We sell leisure goods and want a portable wind-up gramophone for people who play ten-inch 78 rpm records at home and on outings.
Our maker is a general light-engineering works with joinery, press, machine and finishing shops, and it can call on outside foundries, moulders, spring makers and fastener stockists.

1. Volume: 10,000 a year, one version.
2. Records are 250 mm across and 2 mm thick, with a 7.3 mm hole and grooves from 120 mm down to 50 mm radius. Needles are standard steel, 1.4 x 16 mm, changed by hand for each side.
3. No electricity. One winding must play a whole side, three minutes, at a steady 78 rpm. The user must be able to trim the speed during play.
4. A full winding takes no more than 60 turns and no more than 30 N at the hand.
5. The needle presses on the record with no more than 120 g.
6. It must be heard comfortably across a living room.
7. Closed, it fits within 440 x 360 x 170 mm over everything that stands out.
8. It weighs no more than 7.5 kg without records.
9. It is carried in one hand and can be set down on its side without scuffing.
10. Five records, spare needles and every loose part travel inside.
11. The lid holds itself open during play, also with the five records in it.
12. It is used indoors and outdoors in dry weather. Visible metal must not rust in normal use.
13. A repairer with hand tools must be able to reach and replace whatever stores the energy.

## Design

## What three minutes of shellac demands

Three minutes at 78 rpm is 234 record turns. I aim for a needle load near 90 g. With a groove friction of 0.3, the drag is 0.87 N x 0.3 x 120 mm = 31 N mm at the first groove and 13 N mm at the last. The drive must beat both, with gear losses on top, while its spring runs down.

The other loads come from handling. At the brief's limits, case and five records weigh (7.5 + 0.95) x 9.81 = 83 N on the carrying strap. The open lid, taken as 2 kg with records, leans on its stay.

## A horn wrapped round a motor

The sound path and the motor compete for one box. I put the motor in the middle and fold the horn round it.

| Choice | Alternative | Why it loses |
|---|---|---|
| Folded duct, about 0.66 m along its centre line | Straight horn of that length | Longer than the 440 mm limit |
| One barrel, spring 30 mm wide | Spring 20 mm wide | 600 N mm left after a side gives 18 N mm at the platter; losing a third leaves 12, below the 13 needed |
| Worm winding, 4:1 | Crank straight on the arbor | The barrel must then stand on edge under the deck, with its axis at most 63 mm above the table. Even then a knob of 10 mm radius keeps the throw under 63 - 10 = 53 mm: 2,000 / 53 = 38 N, above the 30 N limit |
| | Single-start worm, 24:1 | 13 x 24 = 312 turns |
| Friction governor | Air vane | Surplus torque about halves over a side, and vane speed follows its square root |

The duct starts at a 22.6 mm throat (400 mm²) under the tone arm. It runs forward along the right wall, across the front and back along the left, where it is 72 x 75 mm (5,400 mm²). It opens through a 204 x 117 mm mouth at the back, and the lid throws the sound forward. The roof slopes down 17° to the right, which lets the crank pass above the duct.

## Spring, train and crank

The spring is 30 x 0.55 mm and 3.5 m long. Its rate is 206,000 x 30 x 0.55³ / 12 x 2π / 3,500 = 154 N mm a turn. Thirteen arbor turns give 2.0 N m, at a bending stress of 6 x 2,000 / (30 x 0.55²) = 1,320 MPa in the full strip.

The train is 100/14 x 64/14 = 32.7:1, so a side uses 7.2 barrel turns and leaves 5.8 x 154 = 0.9 N m. At the platter that is 61 N mm at the start and 27 at the end, before losses. The first mesh carries 2,000 / 40 = 50 N on teeth 3 mm wide.

Winding takes 13 x 4 = 52 turns. The knob needs 500 / 42 = 12 N without friction; I estimate 23 N with greased gears. The six-start worm has a 37° lead and can be driven backwards, so a wire coil round its shaft opens while winding and grips the other way.

## Holding 78 rpm

A 40-tooth wheel on the spindle turns a four-start worm ten times as fast, at 780 rpm. Three 15 g weights on 0.1 mm leaves fly out, each with 0.015 x 81.7² x 0.0147 = 1.5 N. A bow of 4 mm shortens a 44 mm leaf by π² x 4² / (4 x 44) = 0.9 mm. That draws a disc onto a felt pad, which takes up the surplus torque. The speed lever moves the pad, and a wave washer keeps the setting.

## From groove to air

The needle tip swings 194 mm from the arm's ball bearing, which lies 190 mm from the spindle. It reaches radii of 120 and 50 mm inside its stops. The stylus bar rocks 14 mm above the tip and drives the diaphragm 33 mm further up, so the movement is multiplied by about 2.4. The diaphragm is 0.1 mm aluminium between rubber gaskets. The neck turns in the arm, so the soundbox rests by its own weight and folds back for a needle change.

## Case, lid and carrying

Walls are 10 mm pine with rebated corners and 4 mm plywood panels. Wood takes screws wherever a fitting needs one, without large press tools. The strap is on the right side, and four domed studs on the left take the ground. Underneath, pine blocks 14 mm high stand on the rubber feet.

The stay holds the lid at 65°: its lower rivet drops into a notch. The load is 2 x 9.81 x 195 x cos 65° / 55 = 29 N. Records stand in the lid behind a hinged, V-shaped holder. A 2 mm record could slip through the 3 mm gap behind the holder's pockets, so two felt strips 2 mm thick hold the records off the lid's panel and leave 3 - 2 = 1 mm. They lie on either side of the pockets' swing, where the room is deepest. With the lid shut, five of them press on its catch with 9.3 x 79 / 211 = 3.5 N; the catch should hold about 13 N. The crank unscrews into two clips, and needles sit in a corner drawer.

## Materials and processes at 10,000 a year

This volume pays for press tools and small dies, while the case stays joinery.

| Pieces | Material | Process | What it asks of the shape |
|---|---|---|---|
| Walls, blocks | Pine | Saw, rout | Rebates, round housings |
| Panels, motor board | Plywood | Saw, rout | Round inside corners |
| Stay, loops, holder, levers | Steel DC01 | Stamp, bend, nickel | One thickness, holes clear of bends |
| Platter, barrel | Steel DC01 | Draw | Rounded corners, piercing last |
| Horn sheets | Steel DC01, 0.6 mm | Blank, fold, solder, paint | Single-curved faces, tabs and slots |
| Motor plates | Steel DC01, 2 mm | Blank, ream, zinc | Bearings reamed |
| Arbor, spindle, pinions, worms | 42CrMo4 | Turn, cut teeth; nickel the spindle | Shoulders, room for the cutter |
| Winding wheel | 16MnCr5 | Hob, broach, case-harden | Square bore |
| Pillars, collar, regulator shaft | 11SMnPb30 | Turn | Steps from bar |
| Mainspring, leaves, backstop | Spring steel | Coil or blank | Hooked or pierced ends |
| Soundbox body, arm base, entry plate | Zinc | Die-cast, machine, nickel | Draft, even walls |
| Tone arm | Brass CC754S | Gravity-cast, nickel | Tapered passage |
| Swan neck | Brass C260 | Bend tube, nickel | 31 mm bend radius |
| Needle drawer | Bakelite | Compression-mould | 1° draft, no undercuts |

Bought parts are the hinge, screws, nuts, metal washers, studs, tacks, feet, pins, retaining clips, balls, needles and the 6804 arm bearing.

## Building it

1. Glue up the base with its foot blocks and feet; fit strap, horn, blocks, drawer, clips and stay.
2. Load the barrel, build the motor between its plates, then set the governor's mesh with its eccentric bearings.
3. Hang the motor under the board on rubber washers; add controls, platter and arm.
4. Lower the deck and drive its five screws. This also presses the throat into its foam seal.
5. Fit the entry plate, crank, hinge and finished lid.
6. Add the neck and soundbox, then set 78 rpm.

## Check against the brief

| Need | Verdict |
|---|---|
| 1 Volume | Processes suit 10,000 a year; not costed |
| 2 Records, needles | Met: 7.15 mm spindle tip, both groove radii reached, 1.7 mm needle socket |
| 3 Three minutes, steady 78 rpm, trim | To be tested; estimated torque margin is about 1.3 at the first groove and 1.4 at the last |
| 4 Winding | Turns met, 52; force to be tested, estimated 23 N greased and above 25 N dry |
| 5 Needle load | To be tested; estimated 89 g |
| 6 Loudness | To be tested |
| 7 Size | Met: 396 x 327 x 166 mm over hinge, button, strap, studs and feet |
| 8 Mass | Met: 6.5 kg |
| 9 Carrying, setting down | Setting down met: four studs stand 4 mm proud. One strap carries it, but the hold of its 34 mm wide ends in the 21 mm loops isn't shown at 83 N and needs a pull test |
| 10 Stowage | Met: 10 mm of records and 2 mm of felt in at least 13 mm, with a 1 mm gap behind the holder's pockets that no 2 mm record can slip through; a drawer and crank clips |
| 11 Lid | Met: notched rail, 29 N on the stay, a 95 x 9 x 1.5 mm strip that buckles at π² x 206,000 x 2.53 / 95² = 570 N |
| 12 Rust | To be tested; visible steel is plated, painted or stainless, needles and two oiled ends apart. Records would wipe oil off the spindle's tip, so the spindle is nickel-plated. Blackening alone would let the crank clip rust, so it is stainless spring steel, and the bought dowels, clips and wave washers are ordered in stainless steel. The motor's gears rely on oil, and so do the bare end of the platter's hub, seen in the gap of its clip, and that of the winding shaft, seen with the crank off |
| 13 Repair | Met: with the spring run down, unscrew crank, stay plate and board and lift the deck. Take off platter and speed lever, then the motor; from that take the drive pin, regulator shaft's clip, winding shaft, top plate and winding wheel. The barrel cover then lifts out. Even run down, the spring presses on the barrel's wall and can leap out, so a repair sheet, not written yet, must tell how to restrain it |

Some weak spots stay open. On the rubber feet alone, only 21 mm would remain under the crank knob, and the user would wind at the table's edge, where a tug can drop 6.5 kg on someone's toes. The foot blocks give the hand 21 + 14 = 35 mm above the table, at a closed height of 152 + 14 = 166 mm. People with large hands must try it; if their knuckles touch, the crank's 42 mm throw must shrink. The soundbox is a push fit on the neck, and a hard pull against the fold-back stop comes close to shifting it: the isolator needs a tighter bore or a clamp before release. The spring is solid at 52 turns with no separate stop, so the user must feel the rising effort. A harder pull then loads the barrel's hook and the worm; that load must be worked out, or a stop added.

design.py (build123d, millimetres) builds the pieces and their assembly, and ends with product, the parts list, where each made piece names the folder of its shop programs. Its other words: bodies: what moves as one, the first standing still; joins: how the copies of a body hold; joints: a tree, each at 0 in the pose drawn; stops: copies that meet at the end of a range; loops: pins that close a linkage; couples: gears, screws, belts and cables; followers: pushed along until they touch; springs: their two ends; order: each copy with the way it comes from, and how far; show: about six seconds of the product at work; along: threaded on before the wire is fixed; prop: only held or worked on; bends: pressed aside as the other moves; in_place: wound, tied or threaded where it sits; limbs: a latch, tab or flap that bends as part of its piece; yearly: how many are made in a year; spec: the ratings, loads, sizes and flows of such a product. Part 1 of 3:

FILE: design.py
from math import acos, atan, atan2, cos, degrees, dist, pi, radians, sin, tan

from build123d import *


X, Y, Z = Vector(1, 0, 0), Vector(0, 1, 0), Vector(0, 0, 1)
UP, DOWN = (Align.CENTER, Align.CENTER, Align.MIN), (Align.CENTER, Align.CENTER, Align.MAX)
CUT = Mode.SUBTRACT


def polar(r, angle):
    return Vector(r * cos(radians(angle)), r * sin(radians(angle)))


def bearing(a, b):
    return degrees(atan2(b.Y - a.Y, b.X - a.X))


def at(point, out, x=None):
    """A place whose z points out of the work."""
    return Plane(point, x_dir=x, z_dir=out).location


def pitch_radius(module, teeth, helix=0):
    return module * teeth / cos(radians(helix)) / 2


WIDTH, DEPTH, WALL, PANEL, REBATE = 290, 390, 10, 4, 3
FOOT, RIM, LID_H, LID_OPEN = 20, 122, 44, 65
CORNER_R, EDGE_R, RIM_R, ROUTER_R = 8, 3, 1.5, 2
RISE, FEET = 14, [Pos(x, y, FOOT) for x in (-120, 120) for y in (-168, 168)]  # wooden blocks take RISE of the height under the case, rubber feet the rest
IN_X, IN_Y, FLOOR = WIDTH / 2 - WALL, DEPTH / 2 - WALL, FOOT + PANEL
BOARD, BOARD_T, BOARD_PLAY, MOUTH_X, MOUTH_Y = 110, 9, 1, 70, 67
UNDER = BOARD - BOARD_T
BLOCK, HOUSING, HOUSING_R = (17, 40, 20), 2, 8  # glue blocks under the motor board, housed in the side walls
BLOCKS = [Pos(s * (IN_X + HOUSING - BLOCK[0] / 2), y, UNDER) for s, y in ((-1, -165), (1, -165), (-1, -8), (1, 45), (1, 165))]
HINGE_L, KNUCKLE, LEAF_T, HINGE_HOLE = 270, 3.4, 0.8, 7
PIN = Vector(0, DEPTH / 2 + 2, RIM)
SHUT_TO_OPEN = Pos(PIN) * Rot(-LID_OPEN, 0, 0) * Pos(-PIN)
HINGE = at(PIN - Z * KNUCKLE / 2, Z, Y)
LID_LEAF = Pos(PIN) * Rot(180, 0, 0) * Pos(-PIN) * HINGE
DOWELS = [at((s * (IN_X + WALL / 2), -148, RIM), -Z) for s in (-1, 1)]
STUDS, LID_STUDS = ([at((-WIDTH / 2, y, z), -X) for y in (-172, 172)] for z in (36, RIM + 28))
DRAWER, DRAWER_H, DRAWER_X, HEEL, FRAME_T, FELT_GAP = Vector(139, -151, 53), 22.5, 92, 6, 1.5, 1.65
CATCH, BUTTON_TRAVEL, TONGUE_T, TONGUE_ROOT, EYE = Vector(-82, -DEPTH / 2, RIM + 17), 1.3, 0.5, 16, -24
TONGUE = at(CATCH + Y * WALL, Y, -X)
STRIKER = TONGUE * Pos(0, EYE)  # a screw in the base, over whose upright head the tongue's eye snaps
GAP, PIVOT_T, LEVER_T = 0.6, 1.5, 1.2  # room for a wave washer; the sheet that a shoulder rivet is set in, and the one that turns on it
SHOULDER_HOLE, TAIL_D, SUNK_D = 4.1, 2.5, 4.3
STAY_PIVOT, STAY_LEAN, STAY_L, STAY_W, STAY_OFF = Vector(-IN_X, 120, RIM + 11), 31, 95, 9, PIVOT_T + 0.15
STAY_PLATE, STAY_HOLES = at(STAY_PIVOT, X, Y), [(x, y) for x in (-13, 13) for y in (7, 19)]
STAY = at((SHUT_TO_OPEN * Pos(STAY_PIVOT)).position, X, Y) * Rot(0, 0, -STAY_LEAN)
SLIDER, STAY_HEAD, RAIL_SLOT, NOTCH, LID_OVER = STAY * Pos(0, -STAY_L), STAY_OFF + PIVOT_T + GAP, 104.5, 3.5, 1.8
RAIL, RAIL_SPAN, RAIL_W = at(SLIDER.position + Y * (NOTCH - RAIL_SLOT / 2), X, Y), RAIL_SLOT + 19, 10
LOOP_W, LOOP_H, LOOP_T, SADDLE_FOOT = 21, 5, 1.5, 8
LOOP_HOLES = [(s * (LOOP_W / 2 + SADDLE_FOOT), 0) for s in (-1, 1)]
RAIL_HOLES = [(s * (RAIL_SPAN / 2 + SADDLE_FOOT), y) for s, y in ((-1, 0), (1, -1), (1, -13.5))]
HANDLE = at((WIDTH / 2, 0, 56), X, Y)
ANCHORS = [HANDLE * Pos(s * 82, 0) * Rot(0, 0, 90) for s in (-1, 1)]
HOLDER_PIVOT, HOLDER_TILT, HOLDER_Z, HOLDER_T = Vector(0, 40, RIM + 27), 2.5, 11, LEVER_T
HOLDER = at(HOLDER_PIVOT, -Z, X) * Rot(-HOLDER_TILT, 0, 0)
APEX, LEG_FOOT, LEG_W, RIB_H = Vector(0, 211), Vector(119, 4), 14, 1.2
BRACKETS = [at(HOLDER_PIVOT + X * s * IN_X, -s * X, Y) for s in (-1, 1)]
BRACKET_HOLES = [(x, y) for x in (-31, 30) for y in (-6, 6)]
RECORD_STRIPS = [Pos(0, HOLDER_PIVOT.Y + y, RIM + LID_H - PANEL) for y in (-22, 21)]  # on either side of the pockets' swing
HOLDER_CATCH, CATCH_HOLES, CATCH_T = at((0, -IN_Y, RIM + 7), Y, -X), [(-7, 0), (7, 0)], 0.25
DATA_PLATE, DATA_HOLES = at((0, IN_Y, RIM + 19), -Y, X), [(x, y) for x in (-31, 31) for y in (-8.5, 8.5)]

# Horn: centre lines of its walls, and a roof that rises from the throat to the board
HORN_T, HORN_KNEE, HORN_SLOPE, MOUTH_R = 0.6, -44, 17, 35
HORN_FLOOR, HORN_TOP = FLOOR + HORN_T, UNDER - 1.2
OUTER_WALL = [(-134, 66), (-116, 66), (-116, -183), (65, -183), (130, -120), (123, 122), (95.3, 122)]
INNER_WALL = [(95, 125), (95, -118), (HORN_KNEE, -118), (HORN_KNEE, 66)]
CHEEK = [(HORN_KNEE - HORN_T / 2, 66 + HORN_T / 2), (MOUTH_X + HORN_T / 2, 66 + HORN_T / 2), (MOUTH_X + HORN_T / 2, IN_Y - 0.5)]
TAB_L, TAB_SLOT = 10, (10.6, 1)
ARM_CLIP, ARM_CLIP_HOLES, ARM_CLIP_T = at((-50, IN_Y - HORN_T, 90), -Y, X), [(0, 0), (0, 19)], 0.5
CLIP_PLATE, CLIP_PLATE_HOLES, CLIP_T = at((-90, IN_Y - HORN_T, 97), -Y, X), [(-10, 16), (7, -3)], 0.5
CRANK_CLIP, SNAP_T = at((15, IN_Y - HORN_T, 74), -Y, X), 0.4

# Motor. Gears: module, teeth
LOW, HIGH, PLATE_T, LASH = 36, 96, 2, 0.08
MODULE, MAIN_Z, MID_Z, PINION_Z, SHIFT = 0.8, 100, 64, 14, 0.3
WIND_WORM, WIND_Z, WIND_FACE, GOV_WORM, GOV_Z = (1.25, 6, 37), 24, 8, (0.7, 4, 30), 40
WIND_WHEEL, GOV_WHEEL = (WIND_WORM[0], WIND_Z, WIND_WORM[2]), (GOV_WORM[0], GOV_Z, GOV_WORM[2])
WIND_R, GOV_R = (pitch_radius(m, starts, 90 - lead) for m, starts, lead in (WIND_WORM, GOV_WORM))
PINION_D = MODULE * (PINION_Z + 2 + 2 * SHIFT)
SPINDLE, CRANK_H, GOV_H, MAIN_H, MID_H, WHEEL_T = Vector(0, -49), 87, 69, LOW + 6, LOW + 2, 3
ARBOR = Vector(51, -WIND_R - pitch_radius(*WIND_WHEEL))
TO_MAIN, TO_SPINDLE = (MODULE * ((z + PINION_Z) / 2 + SHIFT) for z in (MAIN_Z, MID_Z))
SPAN = dist(SPINDLE, ARBOR)
MID = SPINDLE + polar(TO_SPINDLE, bearing(SPINDLE, ARBOR) - degrees(acos((TO_SPINDLE**2 + SPAN**2 - TO_MAIN**2) / (2 * TO_SPINDLE * SPAN))))
SPINDLE_TURN = bearing(SPINDLE, MID) + 180 / PINION_Z
WINDER = at((ARBOR.X, 0, CRANK_H), X, -Y)
GOVERNOR = at(SPINDLE + (-GOV_R - pitch_radius(*GOV_WHEEL), 0, GOV_H), Y, X)
GOV_ENDS, DISC, LEAF_ENDS, SEAT_D, GOV_LEAF_T, PAD_GAP = (-19, 88), 20, (28, 72), 12, 0.1, 0.9
GOV_BORE, GOV_END, ECCENTRIC, BUSH_NOSE, BUSH_DEPTH, GOV_BALL, TOMMY = 2.5, 5.5, 0.3, 8, 4, 2, at((3, 0, -7), X)
GOV_BEARINGS = [at(GOVERNOR.position + Y * end - Z * ECCENTRIC, out, Z) for end, out in zip(GOV_ENDS, (Y, -Y))]
LEAVES = [GOVERNOR * Rot(0, 0, a) * at((SEAT_D / 2, 0, sum(LEAF_ENDS) / 2), X, Z) for a in (60, 180, 300)]
LEAF_HALF = (LEAF_ENDS[1] - LEAF_ENDS[0]) / 2
PILLARS = [Vector(78, -84), Vector(78, 36)]
POSTS = [Vector(GOVERNOR.position.X, SPINDLE.Y + end) for end in GOV_ENDS]
MOUNTS = [Vector(-20, -83), Vector(76, -52), Vector(12, 34)]
POST, FORK, LUG, LUG_HOLES, THRUST_LUG_L = (14, 10), (8, 1.5), (10, 20, 16), [(0, -6.5), (0, 6.5)], 17
LUG_X, THRUST_DEPTH, WINDER_BALL = 14, 12, 5
LUGS = [Pos(ARBOR.X + s * (LUG_X + LUG[0] / 2), 0, HIGH) for s in (1, -1)]
BARREL_D, BARREL_H, SPRING_T, SPRING_W, CORE_D, SQUARE, COVER_LUG = 76, 34, 0.55, 30, 18, 9, (8, 1.5)
BARREL_TOP = MAIN_H + WHEEL_T + BARREL_H
WHEEL_SEAT, WHEEL_TOP, HOOK_H = BARREL_TOP + 0.3, HIGH - 1.2, BARREL_TOP - COVER_LUG[1] - 0.2 - SPRING_W / 2
ON_CORE, ON_WALL = (CORE_D + SPRING_T) / 2, (BARREL_D - SPRING_T) / 2 - 1
SPIRAL = [ON_CORE, ON_CORE, ON_CORE + 1.1, *[11.5 + 0.52 * k for k in range(45)], ON_WALL, ON_WALL]
HOOK_HEAD, HOOK_NECK, SPRING_EYE, SPRING_TORQUE = (5.5, 0.7), (3.5, 0.7), 5.8, 2000
BARREL_HOOK, EYE_AT = at((0, BARREL_D / 2 - 1, HOOK_H), -Y), 90 - degrees((SPRING_EYE - HOOK_NECK[0]) / (BARREL_D - 2))
CURL_R, CURL_LEG, LIP_X, LIP_SLIT = 1.375, 3.5, 7, (1, 4)  # the spring's inner end is doubled back round a lip of the core
COIL_X, COIL_WIRE, COIL_R, COIL_PITCH, COILS = 28, 0.8, 4.22, 0.9, 7
COIL, TAIL_Y, TAIL_SLOPE = WINDER * Pos(0, 0, COIL_X), CRANK_H - HIGH + COIL_WIRE / 2, 15
TAIL_FOOT = polar(COIL_R, TAIL_SLOPE - 90)
TAIL_KNEE = Vector(TAIL_FOOT.X + (TAIL_Y - TAIL_FOOT.Y) / tan(radians(TAIL_SLOPE)), TAIL_Y)
COIL_TAIL = [*[TAIL_KNEE + corner for corner in ((-2.5, 0, -4), (-7, 0, -4), (-7, 0, 0), (0, 0, 0))], TAIL_FOOT]
COIL_NUT = COIL * at(TAIL_KNEE + (-5, COIL_WIRE / 2, -2), Y)
REGULATOR, SPEED_AT, SPEED_RANGE, SCALE_R, LEVER_H = SPINDLE + (3, DISC + PAD_GAP + 3), -49, (-8, 3.5), 166, 1.8
FLATS = 5
SPEED = Pos(REGULATOR + Z * BOARD) * Rot(0, 0, SPEED_AT)
SCALE_HOLES, TICKS = [polar(SCALE_R - 2, a) for a in (-7, 2.5)], range(-6, 4, 2)
BRAKE, BRAKE_ON, BRAKE_HOLES = Pos(SPINDLE + Z * BOARD) * Rot(0, 0, 227) * Pos(115, 0), 11.5, [(-16, -7), (-16, 7)]
PLATTER_D, PLATTER_TOP, PLATTER_H, DRIVE_PIN_H, RECORD_TOP = 256, 127, 9, 116, 130
TAPER, TAPER_D, CLIP_H, HUB_SLOT = (114, PLATTER_TOP - 1), (7.95, 7.15), PLATTER_TOP - 0.5, (3.2, 4.3)  # a 1:15 seat, and a tip for the 7.3 hole of a record
CRANK_START, CRANK_REACH, THROW, GRIP, CRANK_R = 70, 117, 42, 44, 12
CRANK = WINDER * Pos(0, 0, CRANK_START) * Rot(0, 0, 85)
ENTRY, ENTRY_HOLES, ENTRY_T = at((WIDTH / 2, 0, CRANK_H), X, Y), [(0, -14), (0, 14)], 2
MOUNT_T = 3  # a rubber washer's flange, as squeezed

# Turned pieces: where each begins, then (diameter, up to) for each step; a cone also has its last diameter
ARBOR_STEPS = LOW - 3, (7.94, LOW), (9.94, MAIN_H + WHEEL_T + 1.2), (CORE_D, HOOK_H + SPRING_W / 2), (11.9, WHEEL_TOP - 0.1), (7.94, HIGH + 3)
MID_STEPS = LOW - 3, (4.95, LOW), (8.03, MID_H + WHEEL_T), (PINION_D, MAIN_H + 5), (7, HIGH - 0.3), (4.95, HIGH + 3)
SPINDLE_STEPS = (LOW - 4, (4, LOW + 1.5), (PINION_D, LOW + 7.5), (9.6, GOV_H - 2), (9.03, GOV_H + 2), (8.5, HIGH - 0.3),
                 (TAPER_D[0], TAPER[0]), (TAPER_D[0], TAPER[1], TAPER_D[1]), (TAPER_D[1], RECORD_TOP + 6))
WINDER_STEPS = -23, (7.94, -10), (2 * (WIND_R + WIND_WORM[0]), 10), (7.94, CRANK_START), (5, CRANK_START + 9.5), (3.8, CRANK_START + 12.5)
GOV_WORM_STEPS = -6, (2 * (GOV_R + GOV_WORM[0]), 6), (3.8, DISC - 2)
REGULATOR_STEPS = LOW - 3, (4.95, LOW + 0.5), (7, HIGH - 4), (13, HIGH - GAP), (7.94, BOARD + LEVER_H + 1.3)
HUB_STEPS = TAPER[0], (16, TAPER[1] - 2), (11.9, TAPER[1])
SLEEVE_STEPS = DISC - 2, (28, DISC), (SEAT_D, LEAF_ENDS[0] + 3)
COLLAR_STEPS = LEAF_ENDS[1] - 3, (SEAT_D, LEAF_ENDS[1] + 6)
STEP_STEPS = LOW - 10, (9.03, LOW), (12, LOW + 1)
BUTTON_STEPS = -WALL, (4, BUTTON_TRAVEL - 0.5), (9.4, 2.4)

# Tone arm and soundbox
ARM_AT, BASE_TOP, ARM_H, ARM_AZ, ARM_TURN = Vector(109, 107), 120, 145, 215, 52
RACE = (20, 32, 7)  # ball bearing 6804
PIVOT_STEPS, PIVOT_BORE, RING_D = (BOARD - 6, (RACE[0], BOARD + RACE[2]), (23.5, BASE_TOP), (21.94, BASE_TOP + 3.4)), 18, 24
STOP_AZ, STOP_R, STOP_W, STOP_CORNER, POCKET_R, POCKET_H = 164, 13.5, 5.6, 1.7, 13, 6.5  # a screw's head in a pocket of the board
STOP_SCREW = at((RING_D / 2, 0, BOARD - 3), X)
SEAL_T, THROAT_TOP = 5, UNDER - 3.4
THROAT_H = HORN_TOP + HORN_T / cos(radians(HORN_SLOPE)) - (ARM_AT.X - HORN_KNEE - 3) * tan(radians(HORN_SLOPE))
ARM_D, ARM_WALL, ELBOW_R, ARM_RUN, SWEEP_R, ARM_END = (26, 24, 23), 3.4, 18, 19, 35, 17
ARM = Pos(ARM_AT + Z * ARM_H) * Rot(0, 0, ARM_AZ)
SWEEP = Pos(ELBOW_R + ARM_RUN, -SWEEP_R) * Rot(0, 0, -ARM_TURN) * Pos(0, SWEEP_R)
SOCKET, SOCKET_L, SLOT_X = SWEEP * Pos(ARM_END, 0), 14, -6
NECK_D, NECK_WALL, NECK_R, NECK_RISE, NECK_TURN, NECK_RUN, NECK_REACH = 19, 0.8, 31, 19, 118, 19, 88
NEEDLE_LEAN, NEEDLE_TIP, STYLUS_Z, PIVOT_Y = 25, 47, 3.3, -33
BAR_T, BAR_SLIT, BAR_ROOT, FOOT_SLIT = 0.8, 1, 16 - NEEDLE_TIP, -0.5
BOX_D, BOX_T, RECESS_D, RECESS, COVER_T, DRUM_D, DRUM_H, FOIL = 58, 9, 48, 3.5, 0.5, 39, 7, 0.1
DIAPHRAGM = [(0, -1), (3, -1), (10, 0), (13, -0.5), (16, 0), (RECESS_D / 2 - 0.2, 0)]
LIFT = RECORD_TOP + NEEDLE_TIP * cos(radians(NEEDLE_LEAN)) - ARM_H
KNEE = Vector(NECK_RUN + LIFT / tan(radians(NECK_RISE)), 0, LIFT)
NECK_PATH = [Vector(1 - SOCKET_L, 0), Vector(NECK_RUN, 0), KNEE, KNEE + polar(NECK_REACH - BOX_T, NECK_TURN)]
NECK = ARM * SOCKET
SOUNDBOX = NECK * at(KNEE + polar(NECK_REACH, NECK_TURN), polar(1, NECK_TURN), polar(1, NECK_TURN + 90)) * Rot(0, 0, -NEEDLE_LEAN)
SWING, FOLD, OVER_MOUTH = (-31, 75), (-80, 78), -19
BASE_HOLES = [polar(20, a) for a in (10, 130, 250)]
COVER_HOLES = [polar(26.5, a) for a in (45, 135, 225, 315)]
PIVOTS = [at((s * 1.5, PIVOT_Y, STYLUS_Z), s * X) for s in (-1, 1)]
THUMB = Pos(0, -37, STYLUS_Z)


def on(place, holes, sheet):
    return [place * Pos(Vector(hole) + Z * sheet) for hole in holes]


# Where the screws' heads bear, with the lid shut
TONGUE_HOLES = [(s * 6, TONGUE_ROOT + 3) for s in (-1, 1)]
CLIP_SCREWS = on(ARM_CLIP, ARM_CLIP_HOLES, ARM_CLIP_T) + on(CLIP_PLATE, CLIP_PLATE_HOLES, CLIP_T) + [CRANK_CLIP * Pos(0, 0, SNAP_T)]
CASE_SCREWS = CLIP_SCREWS + on(RAIL, RAIL_HOLES, LEVER_T) + on(ENTRY, ENTRY_HOLES, ENTRY_T)
LOOP_SCREWS = [s for p in ANCHORS for s in on(p, LOOP_HOLES, LOOP_T)]
LUG_SCREWS = [*[s for p in LUGS for s in on(p, LUG_HOLES, PLATE_T)], Pos(COIL_NUT.position + Z * (COIL_WIRE + PLATE_T))]  # the last holds the backstop's tail
BOARD_SCREWS = on(BRAKE, BRAKE_HOLES, PIVOT_T)
LID_SCREWS = [s for p in BRACKETS for s in on(p, BRACKET_HOLES, PIVOT_T)] + on(TONGUE, TONGUE_HOLES, TONGUE_T) + on(HOLDER_CATCH, CATCH_HOLES, CATCH_T) + on(STAY_PLATE, STAY_HOLES, PIVOT_T)
RIVETS = [place * Pos(0, 0, PIVOT_T) for place in (BRAKE, SLIDER * Pos(0, 0, STAY_OFF), *[SHUT_TO_OPEN * p for p in (*BRACKETS, STAY_PLATE)])]
BLOCK_SCREWS = [block * Pos(0, 0, BOARD_T) for block in BLOCKS]
HINGE_SCREWS, LID_HINGE_SCREWS = (on(p, [(s * HINGE_HOLE, 60 * k) for k in range(-2, 3)], LEAF_T) for p, s in ((HINGE, -1), (LID_LEAF, 1)))


def wall_place(out, z, up):
    """A wall lies with its length along x, its height along y and its inner face on z = 0."""
    return at(out * (IN_X if out.X else IN_Y) + Z * z, out, up.cross(out))


LEFT, RIGHT, FRONT, BACK = (wall_place(out, FOOT, Z) for out in (-X, X, -Y, Y))
LID_LEFT, LID_RIGHT, LID_FRONT, LID_BACK = (wall_place(out, RIM + LID_H, -Z) for out in (-X, X, -Y, Y))


def drill(places, d, depth, piece=Location()):
    """Holes down from places of the product, in a piece that stands at piece."""
    with Locations([piece.inverse() * p for p in places]):
        Cylinder(d / 2, depth, align=DOWN, mode=CUT)


def drill_pointed(place, d, depth):
    add(place * revolved([(0, 0), (d / 2, 0), (d / 2, -depth), (0, -depth - 0.3 * d)]), mode=CUT)


def ball_seat(d, depth, ball):
    """How deep the centre of a ball lies in the point of a drilled hole."""
    return depth + 0.3 * d - ball / 2 / sin(radians(59))


def holes(points, d):
    with Locations(points):
        Circle(d / 2, mode=CUT)


def rivet_hole(point=(0, 0, 0)):
    with Locations(at(point, -Z)):
        CounterSinkHole(TAIL_D / 2 + 0.05, SUNK_D / 2, PIVOT_T, counter_sink_angle=90)


def revolved(outline, radii=()):
    """Turned about z from an outline of (r, z); radii: (corner, radius)."""
    with BuildPart() as body:
        with BuildSketch(Plane.XZ) as half:
            Polygon(*outline, align=None)
            for corner, radius in radii:
                fillet(half.vertices().sort_by_distance(Vector(outline[corner]))[0], radius)
        revolve(axis=Axis.Z)
    return body.part


def shaft(start, *steps, bore=0, edge=0.2):
    outline, z = [], start
    for d, end, *cone in steps:
        outline += [p for p in ((d / 2, z), ([d, *cone][-1] / 2, end)) if p not in outline]
        z = end
    (r0, _), (r1, _) = outline[0], outline[-1]
    return revolved([(bore / 2, start), (r0 - edge, start), (r0, start + edge), *outline[1:-1], (r1, z - edge), (r1 - edge, z), (bore / 2, z)])

def headed_pin(head, neck, tail):
    """Head and neck are (diameter, length); the neck bears on z = 0, and tail is the outline below it."""
    top = neck[1] + head[1]
    return revolved([(0, top), (head[0] / 2, top), (head[0] / 2, neck[1]), (neck[0] / 2, neck[1]), (neck[0] / 2, 0), (TAIL_D / 2, 0), *tail, (0, tail[-1][1])], [(1, head[1] / 2)])


def band(edges, t):
    """The section of a sheet of thickness t along a flat path."""
    def beside(edge, u, side):
        return edge @ u + Z.cross(edge % u) * side * t / 2

    with BuildSketch() as section:
        with BuildLine():
            for edge in edges:
                for side in (-1, 1):
                    a, b, c = (beside(edge, u, side) for u in (0, 0.5, 1))
                    Line(a, c) if edge.geom_type == GeomType.LINE else ThreePointArc(a, b, c)
            for edge, u in ((edges[0], 0), (edges[-1], 1)):
                Line(beside(edge, u, -1), beside(edge, u, 1))
        make_face()
    return section.sketch


def folded(points, t, r):
    """The section of a sheet whose middle runs through points, bent at an inside radius r (one, or one a bend)."""
    radii = [each + t / 2 for each in (r if isinstance(r, tuple) else [r] * (len(points) - 2))]
    with BuildLine() as path:
        FilletPolyline(*points, radius=radii)
    return band(path.wire().order_edges(), t)

def strip(plane, points, t, r, width):
    with BuildPart() as sheet:
        with BuildSketch(plane):
            add(folded(points, t, r))
        extrude(amount=width / 2, both=True)
    return sheet.part


def flange(edge, out, t, height, width, r=None):
    """A tab bent up from a sheet that lies on z = 0; edge is the middle of its inner face."""
    r, plane = r or t, Plane(edge, x_dir=out, z_dir=Vector(out).cross(Z))
    return strip(plane, [(-r - 0.5, t / 2), (t / 2, t / 2), (t / 2, height)], t, r, width)


def shell(points, t, r):
    """A round pressing about z whose middle runs through (r, z) points."""
    with BuildPart() as body:
        with BuildSketch(Plane.XZ):
            add(folded(points, t, r))
        revolve(axis=Axis.Z)
    return body.part


def disc(d, t, bore=0):
    with BuildPart() as part:
        Cylinder(d / 2, t, align=UP)
        if bore:
            Hole(bore / 2)
    return part.part


def toothed(teeth, root, low, tip, half, width, twist):
    """Teeth whose half angle at radius q is half(q); one lies on +x at z = 0, the middle of the width."""
    with BuildLine() as tooth:
        for side in (-1, 1):
            ThreePointArc(*[polar(q, side * half(q)) for q in (low, (3 * low + 2 * tip) / 5, tip)])
            if low > root:
                Line(polar(root, side * half(low)), polar(low, side * half(low)))
        ThreePointArc(*[polar(tip, side * half(tip)) for side in (-1, 0, 1)])
        ThreePointArc(polar(root, half(low)), polar(root, 180 / teeth), polar(root, 360 / teeth - half(low)))
    face = Face(Wire([Location((0, 0, -width / 2), 360 * k / teeth - twist / 2) * edge for k in range(teeth) for edge in tooth.edges()]))
    return Solid.extrude_linear_with_rotation(face, (0, 0, 0), Z * width, twist) if twist else Solid.extrude(face, Z * width)


def gear(module, teeth, helix, width, shift=0):
    r, pressure = pitch_radius(module, teeth, helix), atan(tan(radians(20)) / cos(radians(helix)))
    base, root = r * cos(pressure), r - module * (1.25 - shift)

    def half(q):
        roll = acos(min(1, base / q))
        return degrees(pi / teeth / 2 + (shift * module * tan(pressure) - LASH / 2) / r + tan(pressure) - pressure - tan(roll) + roll)

    return toothed(teeth, root, max(base, root), r + module * (1 + shift), half, width, degrees(width * tan(radians(helix)) / r))


def worm_thread(module, starts, angle):
    """Pitch radius, lead, the flank's slope and the groove's width at the root, along the axis."""
    pitch, slope = pi * module / cos(radians(angle)), tan(radians(20)) / cos(radians(angle))
    return pitch_radius(module, starts, 90 - angle), pitch * starts, slope, pitch / 2 + LASH - 2.5 * module * slope


def worm(module, starts, angle, width):
    r, lead, slope, groove = worm_thread(module, starts, angle)
    root = r - 1.25 * module
    return toothed(starts, root, root, r + module, lambda q: 360 / lead * ((lead / starts - groove) / 2 - (q - root) * slope), width, 360 * width / lead)


# Case

def wall_outline(length, height, side, notch):
    with BuildSketch() as outline:
        Rectangle(length, height, align=(Align.CENTER, Align.MIN))
        if side:
            fillet(outline.vertices().group_by(Axis.Y)[0], EDGE_R)
        if notch:
            with Locations((notch + 50 * notch / abs(notch), DRAWER.Z - FOOT + DRAWER_H / 2)):
                RectangleRounded(100, DRAWER_H, ROUTER_R, mode=CUT)
    return outline.sketch


def wall(height, side=False, notch=0):
    """Rebated for its panel; a side wall is also rebated and rounded at both ends."""
    length = DEPTH if side else 2 * (IN_X + REBATE)
    with BuildPart() as part:
        extrude(wall_outline(length, height, side, notch), WALL)
        with BuildSketch(Plane.YZ) as section:
            Rectangle(height, WALL, align=Align.MIN)
            closed, rim = section.vertices().group_by(Axis.Y)[-1].sort_by(Axis.X)
            fillet(closed, EDGE_R)
            fillet(section.vertices().sort_by_distance(rim)[0], RIM_R)
            Rectangle(PANEL, REBATE, align=Align.MIN, mode=CUT)
        extrude(amount=length, both=True, mode=Mode.INTERSECT)
        if side:
            with BuildSketch(Plane.XZ):
                RectangleRounded(length, 2 * WALL, CORNER_R)
                with Locations((-length / 2, 0), (length / 2, 0)):
                    Rectangle(2 * WALL, 2 * REBATE, mode=CUT)
            extrude(amount=height, both=True, mode=Mode.INTERSECT)
    return part.part


def hinge_pilots(screws, piece):
    with Locations([piece.inverse() * s for s in screws]):
        CounterSinkHole(0.9, 2.55, 13, counter_sink_angle=90)


def housings(piece):
    """Where the blocks lie in a side wall."""
    middles = [(piece.inverse() * block * Pos(0, 0, -BLOCK[2] / 2)).position for block in BLOCKS]
    return [Vector(p.X, p.Y) for p in middles if abs(p.Z) < BLOCK[0]]


def base_side(place, notch=0):
    with BuildPart() as part:
        add(wall(RIM - FOOT, True, notch))
        with BuildSketch(), Locations(housings(place)):
            RectangleRounded(BLOCK[1] + 2 * HOUSING_R, BLOCK[2], HOUSING_R)
        extrude(amount=HOUSING, mode=CUT)
        drill(CASE_SCREWS, 1.8, 8.5, place)
        drill([d * Rot(180, 0, 0) for d in DOWELS], 4, 6, place)
    return part.part


def make_base_left():
    with BuildPart() as part:
        add(base_side(LEFT))
        drill(STUDS, 1.4, 8, LEFT)
    return part.part


def make_base_right():
    with BuildPart() as part:
        add(base_side(RIGHT, DRAWER.Y + HEEL))
        drill([ENTRY], 13, WALL, RIGHT)
        drill(LOOP_SCREWS, 5.5, LOOP_T + WALL, RIGHT)
    return part.part


def make_base_front():
    with BuildPart() as part:
        add(wall(RIM - FOOT, notch=DRAWER_X))
        drill([STRIKER], 2, 7.5, FRONT)
    return part.part


def make_base_back():
    with BuildPart() as part:
        add(wall(RIM - FOOT - KNUCKLE / 2))
        drill(CASE_SCREWS, 1.8, 8.5, BACK)
        hinge_pilots(HINGE_SCREWS, BACK)
    return part.part


def make_lid_side(place):
    with BuildPart() as part:
        add(wall(LID_H, True))
        drill(LID_SCREWS, 1.8, 8.5, place)
        drill(LID_STUDS, 1.4, 8, place)
        drill(DOWELS, 2.9, 9, place)
    return part.part


def make_lid_left():
    return make_lid_side(LID_LEFT)


def make_lid_right():
    return make_lid_side(LID_RIGHT)


def make_lid_front():
    with BuildPart() as part:
        add(wall(LID_H))
        drill(LID_SCREWS, 1.8, 8.5, LID_FRONT)
        drill([at(CATCH, -Y)], 11, WALL, LID_FRONT)
    return part.part


def make_lid_back():
    with BuildPart() as part:
        add(wall(LID_H - KNUCKLE / 2))
        hinge_pilots(LID_HINGE_SCREWS, LID_BACK)
    return part.part


def make_panel():
    with BuildPart() as part:
        Box(2 * (IN_X + REBATE), 2 * (IN_Y + REBATE), PANEL, align=UP)
    return part.part


def make_block():
    with BuildPart() as part:
        Box(*BLOCK, align=DOWN)
        Hole(1.05, 13)
    return part.part


def make_foot_block():
    """It lifts the case, so that the hand on the crank clears the table."""
    with BuildPart() as part:
        with BuildSketch():
            RectangleRounded(30, 30, EDGE_R)
        extrude(amount=-RISE)
    return part.part


def stop_pocket():
    """The ends of its sector stop the arm's swing."""
    with BuildSketch() as pocket, Locations(ARM_AT):
        Circle(POCKET_R)
        SlotArc(Edge.make_circle(STOP_R, start_angle=STOP_AZ + SWING[0] - STOP_CORNER, end_angle=STOP_AZ + SWING[1] + STOP_CORNER), STOP_W)
    return pocket.sketch


def make_motor_board():
    with BuildPart() as part:
        with BuildSketch(Plane.XY.offset(UNDER)):
            Rectangle(2 * (IN_X - BOARD_PLAY), 2 * (IN_Y - BOARD_PLAY))
            with Locations((MOUTH_X, MOUTH_Y)):
                RectangleRounded(WIDTH, DEPTH, 10, align=(Align.MAX, Align.MIN), mode=CUT)
            with Locations((CATCH.X, -IN_Y)):  # room for the catch's tongue
                RectangleRounded(18, 22, 5, mode=CUT)
            with Locations((-IN_X, RAIL.position.Y)):  # the board lifts out past the stay's rail
                RectangleRounded(15, RAIL_SPAN + 30, 5, mode=CUT)
            for points, d in (([SPINDLE, ARM_AT], 20), ([REGULATOR, *MOUNTS], 9)):
                holes([(p.X, p.Y) for p in points], d)
            holes([ARM_AT + p for p in BASE_HOLES], 3.4)
        extrude(amount=BOARD_T)
        extrude(Pos(0, 0, BOARD) * stop_pocket(), -POCKET_H, mode=CUT)
        drill(BLOCK_SCREWS, 3.4, BOARD_T)
        drill(BOARD_SCREWS, 1.8, 8.5)
    return part.part


def make_drawer_frame():
    with BuildPart() as part:
        x, half, t = DRAWER_X - DRAWER.X, FRAME_T / 2, FRAME_T
        add(strip(Plane.XZ, [(10, half), (x + half, half), (x + half, DRAWER_H - half), (10, DRAWER_H - half)], t, 0.75, 100))
        with BuildSketch() as plan:
            front, side = -DEPTH / 2 - DRAWER.Y - 0.5, HEEL + 0.5
            Polygon((x, front), (side, front), (side, 4), (-7, 4), (x + 5, front + 12), (x, front + 12), align=None)
            fillet(plan.vertices().sort_by_distance((side, front, 0))[0], CORNER_R + 0.5)
            Circle(1.55, mode=CUT)
        extrude(amount=DRAWER_H, mode=Mode.INTERSECT)
    return part.part


def drawer_moulding():
    x, front, h = DRAWER_X + FRAME_T + 0.5 - DRAWER.X, -DEPTH / 2 - DRAWER.Y, DRAWER_H - 2 * FRAME_T - FELT_GAP - 0.05
    with BuildPart() as part:
        with BuildSketch(Plane.XY.offset(h)) as plan:
            Polygon((x, front), (HEEL, front), (HEEL, 0), polar(HEEL, 135), (x, front + 8), align=None)
            fillet(plan.vertices().sort_by_distance((HEEL, front, 0))[0], CORNER_R)
            Circle(HEEL)
        extrude(amount=-h, taper=1)
        with BuildSketch(Plane.XY.offset(h)), Locations((HEEL, front + 17)):  # a finger pull on the right side
            Polygon((-2, -2), (4.5, -2), (6, -4.5), (9, -4.5), (9, 4.5), (6, 4.5), (4.5, 2), (-2, 2), align=None)
        extrude(amount=-h, taper=1)
        with BuildSketch(Plane.XY.offset(h)) as tray:
            Polygon((x - 2, front + 3), (HEEL - 3, front + 3), (HEEL - 3, -1), align=None)
            fillet(tray.vertices(), 5)
        extrude(amount=2.5 - h, taper=1, mode=CUT)
    return part.part


def make_needle_drawer():
    with BuildPart() as part:
        add(drawer_moulding())
        Hole(1.55)
    return part.part


def make_drawer_washer():
    """Squeezed by a sixth, it holds the drawer by friction"""
    return disc(11, 2, 3.1)


def saddle(span, height, t, outline):
    x = (span + t) / 2
    with BuildPart() as part:
        add(strip(Plane.XZ, [(-x - 20, t / 2), (-x, t / 2), (-x, height + t / 2), (x, height + t / 2), (x, t / 2), (x + 20, t / 2)], t, t / 2, 50))
        extrude(outline, 10, mode=Mode.INTERSECT)
    return part.part


def make_loop():
    with BuildSketch() as outline:
        RectangleRounded(LOOP_W + 2 * SADDLE_FOOT + 12, 12, 3)
        holes(LOOP_HOLES, 4.3)
    return saddle(LOOP_W, LOOP_H, LOOP_T, outline.sketch)


def make_handle():
    z = LOOP_H / 2
    with BuildPart() as part:
        add(strip(Plane.XZ, [(-104, z), (-66, z), (-42, 30), (42, 30), (66, z), (104, z)], LOOP_H, 15, 34))
        with BuildSketch():
            RectangleRounded(208, 34, 4)
            with Locations((0, LOOP_W / 2 + 9), (0, -LOOP_W / 2 - 9)):
                RectangleRounded(178, 20, 1, mode=CUT)
        extrude(amount=40, mode=Mode.INTERSECT)
    return part.part


def entry_casting():
    return revolved([(4, -8), (5.7, -8), (6, 0), (18.5, 0), (18.4, ENTRY_T), (7.5, ENTRY_T), (7, 4), (5.8, 4), (4.15, ENTRY_T), (3.8, 0)], [(2, 0.4), (4, 0.8), (5, 0.8)])


def make_entry_plate():
    """Its bell mouth leads the crank onto the winding shaft, and its sleeve bears it; it is centred on the crank before its screws are tightened."""
    with BuildPart() as part:
        add(entry_casting())
        Hole(4.25)
        drill(on(Pos(), ENTRY_HOLES, ENTRY_T), 3.4, ENTRY_T)
    return part.part


def make_shoulder_rivet(tail=((TAIL_D / 2, (SUNK_D - TAIL_D) / 2 - PIVOT_T), (SUNK_D / 2, -PIVOT_T))):
    """Its shoulder sets the wave washer's gap, and its tail is set flush"""
    return headed_pin((7, 1.2), (SHOULDER_HOLE - 0.15, GAP + LEVER_T), tail)


def make_stay():
    with BuildPart() as part:
        with BuildSketch():
            with Locations((0, -STAY_L / 2)):
                SlotCenterToCenter(STAY_L, STAY_W, rotation=90)
            holes([(0, 0)], SHOULDER_HOLE)
        extrude(amount=PIVOT_T)
        rivet_hole((0, -STAY_L, 0))
    return part.part


def make_stay_rail():
    """The stay's rivet slides in its slot; the lid, lifted to its stop and let go, sinks it into the notch at the end"""
    end = RAIL_SPAN / 2 + SADDLE_FOOT + 4
    with BuildSketch() as outline:
        RectangleRounded(2 * end, RAIL_W, 2)
        with Locations((end, RAIL_W / 2)):
            RectangleRounded(30, 23, 2, align=Align.MAX)
        SlotCenterToCenter(RAIL_SLOT, SHOULDER_HOLE, mode=CUT)
        with Locations((RAIL_SLOT / 2, -1)):
            SlotCenterToCenter(2, SHOULDER_HOLE, rotation=90, mode=CUT)
        holes(RAIL_HOLES, 2.7)
    return saddle(RAIL_SPAN, STAY_HEAD, LEVER_T, outline.sketch)


def pivot_plate(size, centre, screws):
    with BuildPart() as part:
        with BuildSketch():
            with Locations(centre):
                RectangleRounded(*size, 3)
            holes(screws, 2.7)
        extrude(amount=PIVOT_T)
        rivet_hole()
    return part.part


def make_stay_plate():
    return pivot_plate((35, 30), (0, 9), STAY_HOLES)


def make_catch_bezel():
    return revolved([(2.05, -6.5), (5.5, -6.5), (5.5, 0), (11, 0), (11, 0.6), (9, 1.6), (5, 1.6), (5, -0.5), (2.05, -0.5)])


def make_catch_button():
    with BuildPart() as part:
        add(shaft(*BUTTON_STEPS))
        with Locations((0, 0, -7.15)):  # groove for a DIN 6799 3.2 clip
            add(disc(5, 0.65, 3.2), mode=CUT)
    return part.part


def make_catch_tongue():
    with BuildPart() as part:
        add(strip(Plane.YZ, [(TONGUE_ROOT + 6.5, TONGUE_T / 2), (EYE - 5, TONGUE_T / 2), (EYE - 9, 3.2)], TONGUE_T, 2, 20))
        with BuildSketch():
            with Locations((0, TONGUE_ROOT + 3)):
                RectangleRounded(20, 7, 2)
            with Locations((0, EYE - 9)):
                RectangleRounded(11, TONGUE_ROOT - EYE + 13, 2, align=(Align.CENTER, Align.MIN))
            holes(TONGUE_HOLES, 2.7)
            holes([(0, EYE)], 6.4)
        extrude(amount=5, mode=Mode.INTERSECT)
    return part.part


def holder_outline(trim=0):
    with BuildSketch() as outline:
        for s in (-1, 1):
            foot = Vector(s * LEG_FOOT.X, LEG_FOOT.Y)
            with Locations((APEX + foot) / 2):
                SlotCenterToCenter(dist(APEX, foot), LEG_W + 2 * trim, rotation=bearing(APEX, foot))
    return outline.sketch


def holder_pressing(trim=0):
    with BuildPart() as part:
        extrude(holder_outline(trim), -HOLDER_T)
        for s in (-1, 1):
            foot = Vector(s * LEG_FOOT.X, LEG_FOOT.Y)
            half = dist(APEX, foot) / 2 - 28
            for r, mode, z in ((5, Mode.ADD, -HOLDER_T), (5 - HOLDER_T, CUT, -2 * HOLDER_T)):
                rib = revolved([(0, -half - r), (r, -half - r), (r, half + r), (0, half + r)], [(1, r - 0.01), (2, r - 0.01)])
                add(split(at((APEX + foot) / 2 + Z * (RIB_H - 5), APEX - foot, Z) * rib, Plane.XY.offset(z), mode=Mode.PRIVATE), mode=mode)
    return part.part


def make_record_holder():
    return holder_pressing()


def make_right_pocket():
    low, top, t = Vector(91, -11), Vector(107, 8), HOLDER_T
    ear, out = IN_X - PIVOT_T - GAP - t, polar(1, bearing(low, top) + 90)
    with BuildPart() as part:
        with BuildSketch():
            Polygon(low, (ear - t, low.Y), (ear - t, top.Y), top, align=None)
        extrude(amount=t)
        add(flange((low + top) / 2 + out * t, out, t, 22.3, dist(low, top) - 2))
        add(flange((ear, (low.Y + top.Y) / 2), X, t, 20, top.Y - low.Y))
        mirror(about=Plane.XY.offset((HOLDER_Z + t) / 2), mode=Mode.REPLACE)
        drill([at((IN_X, 0, 0), X)], SHOULDER_HOLE, 5)
    return part.part


def make_left_pocket():
    return mirror(make_right_pocket(), Plane.YZ)


def make_holder_bracket():
    return pivot_plate((71, 21), (0, 0), BRACKET_HOLES)


def make_holder_catch():
    """The holder's apex snaps behind its nose, and is pulled free with about 13 N; six records weigh 4 N there."""
    with BuildPart() as part:
        add(strip(Plane.YZ, [(-4.5, CATCH_T / 2), (3.5, CATCH_T / 2), (16.3, 8.4), (21.5, 4.5)], CATCH_T, 1, 24))
        drill(on(Pos(), CATCH_HOLES, CATCH_T), 2.7, CATCH_T)
    return part.part


def make_record_strip():
    """It holds the records off the lid's panel, so that none slips behind the pockets."""
    with BuildPart() as part:
        Box(230, 10, 2, align=DOWN)
    return part.part


def make_data_plate():
    with BuildPart() as part:
        with BuildSketch():
            RectangleRounded(68, 23, 1.5)
            holes(DATA_HOLES, 1.3)
        extrude(amount=0.5)
    return part.part


def make_arm_clip():
    """The lowered neck lifts its lip and snaps in behind its dip, which then keeps the neck down and the arm back; about 10 N frees it."""
    with BuildPart() as part:
        add(strip(Plane.YZ, [(-7, ARM_CLIP_T / 2), (52, ARM_CLIP_T / 2), (52, 9.5), (40, 24.5), (54, 40.5)], ARM_CLIP_T, (4.8, 5, 10), 13))
        corners = part.edges().filter_by(lambda edge: edge.length < 1)
        fillet(corners.sort_by(Axis.Y)[:2] + corners.sort_by(Axis.Z)[-2:], 6.4)
        drill(on(Pos(), ARM_CLIP_HOLES, ARM_CLIP_T), 2.7, ARM_CLIP_T)
    return part.part


def make_clip_plate():
    """Its spring finger keeps the unscrewed crank."""
    with BuildPart() as part:
        with BuildSketch():
            RectangleRounded(48, 44, 3)
            with Locations((17, 2)):
                RectangleRounded(10, 34, 1, mode=CUT)
            holes(CLIP_PLATE_HOLES, 2.7)
        extrude(amount=CLIP_T)
        add(strip(Plane.YZ.offset(17), [(-17, CLIP_T / 2), (-12, CLIP_T / 2), (3, 8.8), (10, 6.3), (14, 9)], CLIP_T, 2, 7))
    return part.part


def make_crank_clip():
    """The stowed crank's throw snaps between its jaws, so that the crank neither slides nor rolls."""
    jaw = [(6.5, SNAP_T / 2), (2.9, 12.5), (6, 16)]
    with BuildPart() as part:
        add(strip(Plane.XZ, [(-x, z) for x, z in jaw[::-1]] + jaw, SNAP_T, 2.4, 8))
        Hole(1.35)
    return part.part


# Horn

def roof_line(lift):
    return [(-IN_X, HORN_TOP + lift), (HORN_KNEE + 3, HORN_TOP + lift), (IN_X, HORN_TOP + lift - (IN_X - HORN_KNEE - 3) * tan(radians(HORN_SLOPE)))]


def under_roof(lift=0):
    with BuildPart() as room:
        with BuildSketch(Plane.XZ):
            Polygon((-IN_X, 0), (IN_X, 0), *roof_line(lift)[::-1], align=None)
        extrude(amount=DEPTH, both=True)
    return room.part


def tabs(points):
    """Two on each long run of a wall; they stand in slots of the floor and the roof while the seams are soldered."""
    runs = [(Vector(a), Vector(b)) for a, b in zip(points, points[1:]) if dist(a, b) > 100]
    return [Location(a + (b - a) * u, bearing(a, b)) for a, b in runs for u in (0.37, 0.63)]


def horn_wall(points, radii):
    with BuildPart() as part:
        with BuildSketch(Plane.XY.offset(HORN_FLOOR)):
            add(folded(points, HORN_T, radii))
        extrude(amount=HORN_TOP - HORN_FLOOR)
        add(under_roof(), mode=Mode.INTERSECT)
        with Locations([Pos(0, 0, FLOOR) * tab for tab in tabs(points)]):
            Box(TAB_L, HORN_T, UNDER, align=UP)
        add(under_roof(HORN_T), mode=Mode.INTERSECT)
    return part.part

def make_horn_outer_wall():
    return horn_wall(OUTER_WALL, (1, 60, 50, 50, 12))


def make_horn_inner_wall():
    return horn_wall(INNER_WALL, (20, 20))


def make_horn_cheek():
    h = UNDER - HORN_FLOOR
    with BuildPart() as part:
        add(strip(Plane.XY.offset(HORN_FLOOR + h / 2), CHEEK, HORN_T, 10, h))
        with Locations([Pos(0, 0, FLOOR) * tab for tab in tabs(CHEEK[:2])]):
            Box(TAB_L, HORN_T, HORN_T, align=UP)
    return part.part

def make_horn_floor():
    t, back = HORN_T, IN_Y - HORN_T / 2
    with BuildPart() as part:
        with BuildSketch(Plane.XY.offset(FLOOR)):
            Polygon((-134.5, -184.5), (133, -184.5), (133, 127), (-134.5, 127), align=None)
            with Locations((25, -26)):
                RectangleRounded(128, 174, 15, mode=CUT)
            with Locations(tabs(OUTER_WALL) + tabs(INNER_WALL) + tabs(CHEEK[:2])):
                RectangleRounded(*TAB_SLOT, 0.3, mode=CUT)
        extrude(amount=t)
        add(strip(Plane.YZ.offset((MOUTH_X - 134.5) / 2), [(120, FLOOR + t / 2), (back, FLOOR + t / 2), (back, BOARD + 7)], t, MOUTH_R, MOUTH_X + 134.5))
        with BuildSketch(Plane.XZ):  # two ears are left standing behind the clips
            with Locations((0, BOARD + 4)):
                Rectangle(WIDTH, 20)
            with Locations([(s.position.X, BOARD + 4) for s in CLIP_SCREWS[1:3]]):
                Rectangle(11, 20, mode=CUT)
        extrude(amount=-DEPTH, mode=CUT)
        drill(CLIP_SCREWS, 3, 3)
    return part.part


def make_horn_roof():
    with BuildPart() as part:
        add(strip(Plane.XZ, roof_line(HORN_T / 2 / cos(radians(HORN_SLOPE))), HORN_T, 2, DEPTH))
        with BuildSketch():
            Polygon((-117.5, -184.5), (66, -184.5), (132, -121), (125, 124), (93, 124), (93, -98), (75, -116), (-24, -116), (-42.5, -98), (-42.5, 66), (-117.5, 66), align=None)
        extrude(amount=BOARD, mode=Mode.INTERSECT)
        drill([Pos(ARM_AT + Z * THROAT_H) * Rot(0, HORN_SLOPE, 0) * Pos(0, 0, 2)], 22, 4)
        for tab in tabs(OUTER_WALL) + tabs(INNER_WALL):
            run = max(0, tab.position.X - HORN_KNEE - 3)
            top = tab.position + Z * (HORN_TOP + HORN_T / 2 - run * tan(radians(HORN_SLOPE)))
            with BuildSketch(Plane(Pos(top) * Rot(0, HORN_SLOPE * (run > 0), 0) * Rot(tab.orientation))):
                RectangleRounded(*TAB_SLOT, 0.3)
            extrude(amount=1, both=True, mode=CUT)
    return part.part


def make_horn_throat():
    with BuildPart() as part:
        add(disc(25, THROAT_TOP, 22.6))
        add(Pos(-ARM_AT) * under_roof(HORN_T / cos(radians(HORN_SLOPE))), mode=CUT)
    return part.part


def make_throat_seal():
    """The throat's rim sinks a third of the way into it."""
    return disc(31, SEAL_T, 20)


# Motor

def motor_plate(spindle_d, regulator_d):
    with BuildPart() as part:
        with BuildSketch():
            with Locations((28, -22)):
                RectangleRounded(120, 142, 6)
            for points, d in ((PILLARS + POSTS, 3.2), ([ARBOR], 8), ([MID], 5), ([SPINDLE], spindle_d), ([REGULATOR], regulator_d)):
                holes(points, d)
        extrude(amount=PLATE_T)
    return part.part


def make_lower_plate():
    with BuildPart() as part:
        add(motor_plate(9, 5))
        with BuildSketch(), Locations(POSTS), GridLocations(FORK[0] + 3.25, 0, 2, 1):  # for the forked feet of the governor's posts
            RectangleRounded(3.3, POST[1] + 2, 1)
        extrude(amount=PLATE_T, mode=CUT)
    return part.part


def make_top_plate():
    with BuildPart() as part:
        add(motor_plate(8, 8))
        for points, d in ((MOUNTS, 4.3), ([s.position for s in LUG_SCREWS], 3.2)):
            drill([Pos(p.X, p.Y, PLATE_T) for p in points], d, PLATE_T)
    return part.part


def pillar_ends():
    drill([Pos(0, 0, HIGH), at((0, 0, LOW), -Z)], 3, 8)


def make_pillar():
    with BuildPart() as part:
        add(shaft(LOW, (9, HIGH)))
        pillar_ends()
    return part.part


def make_governor_post():
    """Its forked foot keeps it square to the shaft."""
    with BuildPart() as part:
        with Locations((0, 0, LOW - FORK[1])):
            Box(*POST, HIGH - LOW + FORK[1], align=UP)
            Box(FORK[0], POST[1], FORK[1], align=UP, mode=CUT)
        pillar_ends()
        drill([at((0, POST[1] / 2, GOV_H - ECCENTRIC), Y)], 6, POST[1])
        drill([at((-POST[0] / 2, 0, GOV_H - ECCENTRIC), -X)], 3, POST[0] / 2)
    return part.part


def make_arbor():
    with BuildPart() as part:
        add(shaft(*ARBOR_STEPS))
        with BuildSketch(Plane.XY.offset(WHEEL_SEAT)):  # a square for the winding wheel
            Circle(CORE_D / 2)
            Rectangle(SQUARE - 0.08, SQUARE - 0.08, mode=CUT)
        extrude(amount=HIGH - WHEEL_SEAT, mode=CUT)
        with BuildSketch(Plane.XY.offset(LOW)), Locations((LIP_X - LIP_SLIT[0], 0)):  # a rebate and a slit leave the lip
            Rectangle(CORE_D, CORE_D, align=(Align.MIN, Align.MAX))
            Rectangle(*LIP_SLIT, align=Align.MIN)
        extrude(amount=HIGH - LOW, mode=CUT)
    return part.part


def make_barrel_hook(tail=((TAIL_D / 2, -1), (2, -1), (2, -1.7))):
    return headed_pin(HOOK_HEAD, HOOK_NECK, tail)


def make_mainspring():
    """Its outer eye hangs on the barrel's hook. Its inner end is hooked in the core's slit, and its first coils grip the core, wound or not.
    52 turns of the crank, at 23 N, wind it solid at 2 N m; after three minutes of play 0.9 N m is left."""
    with BuildPart() as part:
        with BuildLine(mode=Mode.PRIVATE) as path:
            tail = Line((ON_CORE - 2 * CURL_R, CURL_LEG), (ON_CORE - 2 * CURL_R, 0))
            JernArc(tail @ 1, tail % 1, CURL_R, 180)
            for a, b, s in zip(SPIRAL, SPIRAL[1:], [1, -1] * len(SPIRAL)):
                ThreePointArc((s * a, 0), (s * (a - b) / 2, s * (a + b) / 2), (-s * b, 0))
        with BuildSketch(Plane.XY.offset(HOOK_H)):
            add(band(path.wire().order_edges(), SPRING_T))
        extrude(amount=SPRING_W / 2, both=True)
        drill([at(polar(ON_WALL + 0.4, EYE_AT) + Z * HOOK_H, polar(1, EYE_AT))], SPRING_EYE, 1.3)
    return part.part


def barrel_cup(trim=0):
    return shell([(0, 0.5), (BARREL_D / 2 - 0.5, 0.5), (BARREL_D / 2 - 0.5, BARREL_H + trim)], 1, 1.5).moved(Pos(0, 0, MAIN_H + WHEEL_T))


def make_barrel():
    with BuildPart() as part:
        add(barrel_cup())
        Hole(6.6)
        drill([BARREL_HOOK * Pos(0, 0, 1)], TAIL_D + 0.1, 3)
        with Locations((0, 0, BARREL_TOP)), PolarLocations(BARREL_D / 2, 4):  # seats for the cover's lugs
            Box(6, COVER_LUG[0] + 0.4, COVER_LUG[1] + 0.1, align=DOWN, mode=CUT)
    return part.part


def make_barrel_cover():
    """It lies by its lugs in the barrel's rim, and lifts out once the winding wheel is off its square."""
    with BuildPart() as part:
        with BuildSketch():
            Circle(BARREL_D / 2 - 1.08)
            with PolarLocations(BARREL_D / 2 - 2, 4):
                RectangleRounded(4, COVER_LUG[0], 0.5)
            Circle(6.03, mode=CUT)
        extrude(amount=COVER_LUG[1])
    return part.part


def make_barrel_bush():
    return shaft(LOW, (16, MAIN_H), (13.03, MAIN_H + WHEEL_T + 1), bore=10)


def wheel(module, teeth, helix, width, bore):
    with BuildPart() as part:
        add(gear(module, teeth, helix, width))
        Hole(bore / 2)
    return part.part


def make_main_wheel():
    return wheel(MODULE, MAIN_Z, 0, WHEEL_T, 13)


def make_middle_wheel():
    return wheel(MODULE, MID_Z, 0, WHEEL_T, 8)


def winding_hub():
    return shaft(WHEEL_SEAT - CRANK_H, (16, WHEEL_TOP - CRANK_H))


def make_winding_wheel():
    """Its hub keeps the cover in the barrel, and bears on the thrust washer above."""
    with BuildPart() as part:
        add(gear(*WIND_WHEEL, WIND_FACE))
        add(winding_hub())
        with BuildSketch():
            RectangleRounded(SQUARE, SQUARE, 0.5)
        extrude(amount=BARREL_H, both=True, mode=CUT)
    return part.part


def make_worm_wheel():
    return wheel(*GOV_WHEEL, 4, 9)


def with_teeth(steps, teeth, bore=0):
    """A shaft whose largest step is cut as teeth(width)."""
    start, *steps = steps
    k = steps.index(max(steps))
    z0, (d, z1) = steps[k - 1][1] if k else start, steps[k]
    with BuildPart() as part:
        add(shaft(start, *steps[:k], (min(steps)[0] - 0.5, z1), *steps[k + 1:]))
        with Locations((0, 0, (z0 + z1) / 2)):
            add(teeth(z1 - z0))
        if bore:
            Hole(bore / 2)
    return part.part


def pinion(width):
    return gear(MODULE, PINION_Z, 0, width, SHIFT)


def make_middle_pinion():
    return with_teeth(MID_STEPS, pinion)


def make_spindle():
    with BuildPart() as part:
        add(with_teeth(SPINDLE_STEPS, pinion))
        with Locations((0, 0, CLIP_H)):  # groove for a DIN 6799 6 clip
            add(disc(9, 0.75, 6), mode=CUT)
        drill([at((5, 0, DRIVE_PIN_H), X)], 2.5, 10)
    return part.part


def make_spindle_step():
    with BuildPart() as part:
        add(shaft(*STEP_STEPS))
        drill([Pos(0, 0, LOW + 1)], 4.05, 9)  # flat-bottomed, for the ball
    return part.part


def make_winding_shaft():
    with BuildPart() as part:
        add(with_teeth(WINDER_STEPS, lambda width: worm(*WIND_WORM, width)))
        with Locations((0, 0, CRANK_START)):  # thread relief
            add(disc(6, 1.5, 3.9), mode=CUT)
    return part.part


def make_winding_lug():
    with BuildPart() as part:
        Box(*LUG, align=DOWN)
        drill(on(Pos(), LUG_HOLES, 0), 3, 8)
        drill([at((LUG[0] / 2, 0, CRANK_H - HIGH), X)], 8, LUG[0])
    return part.part
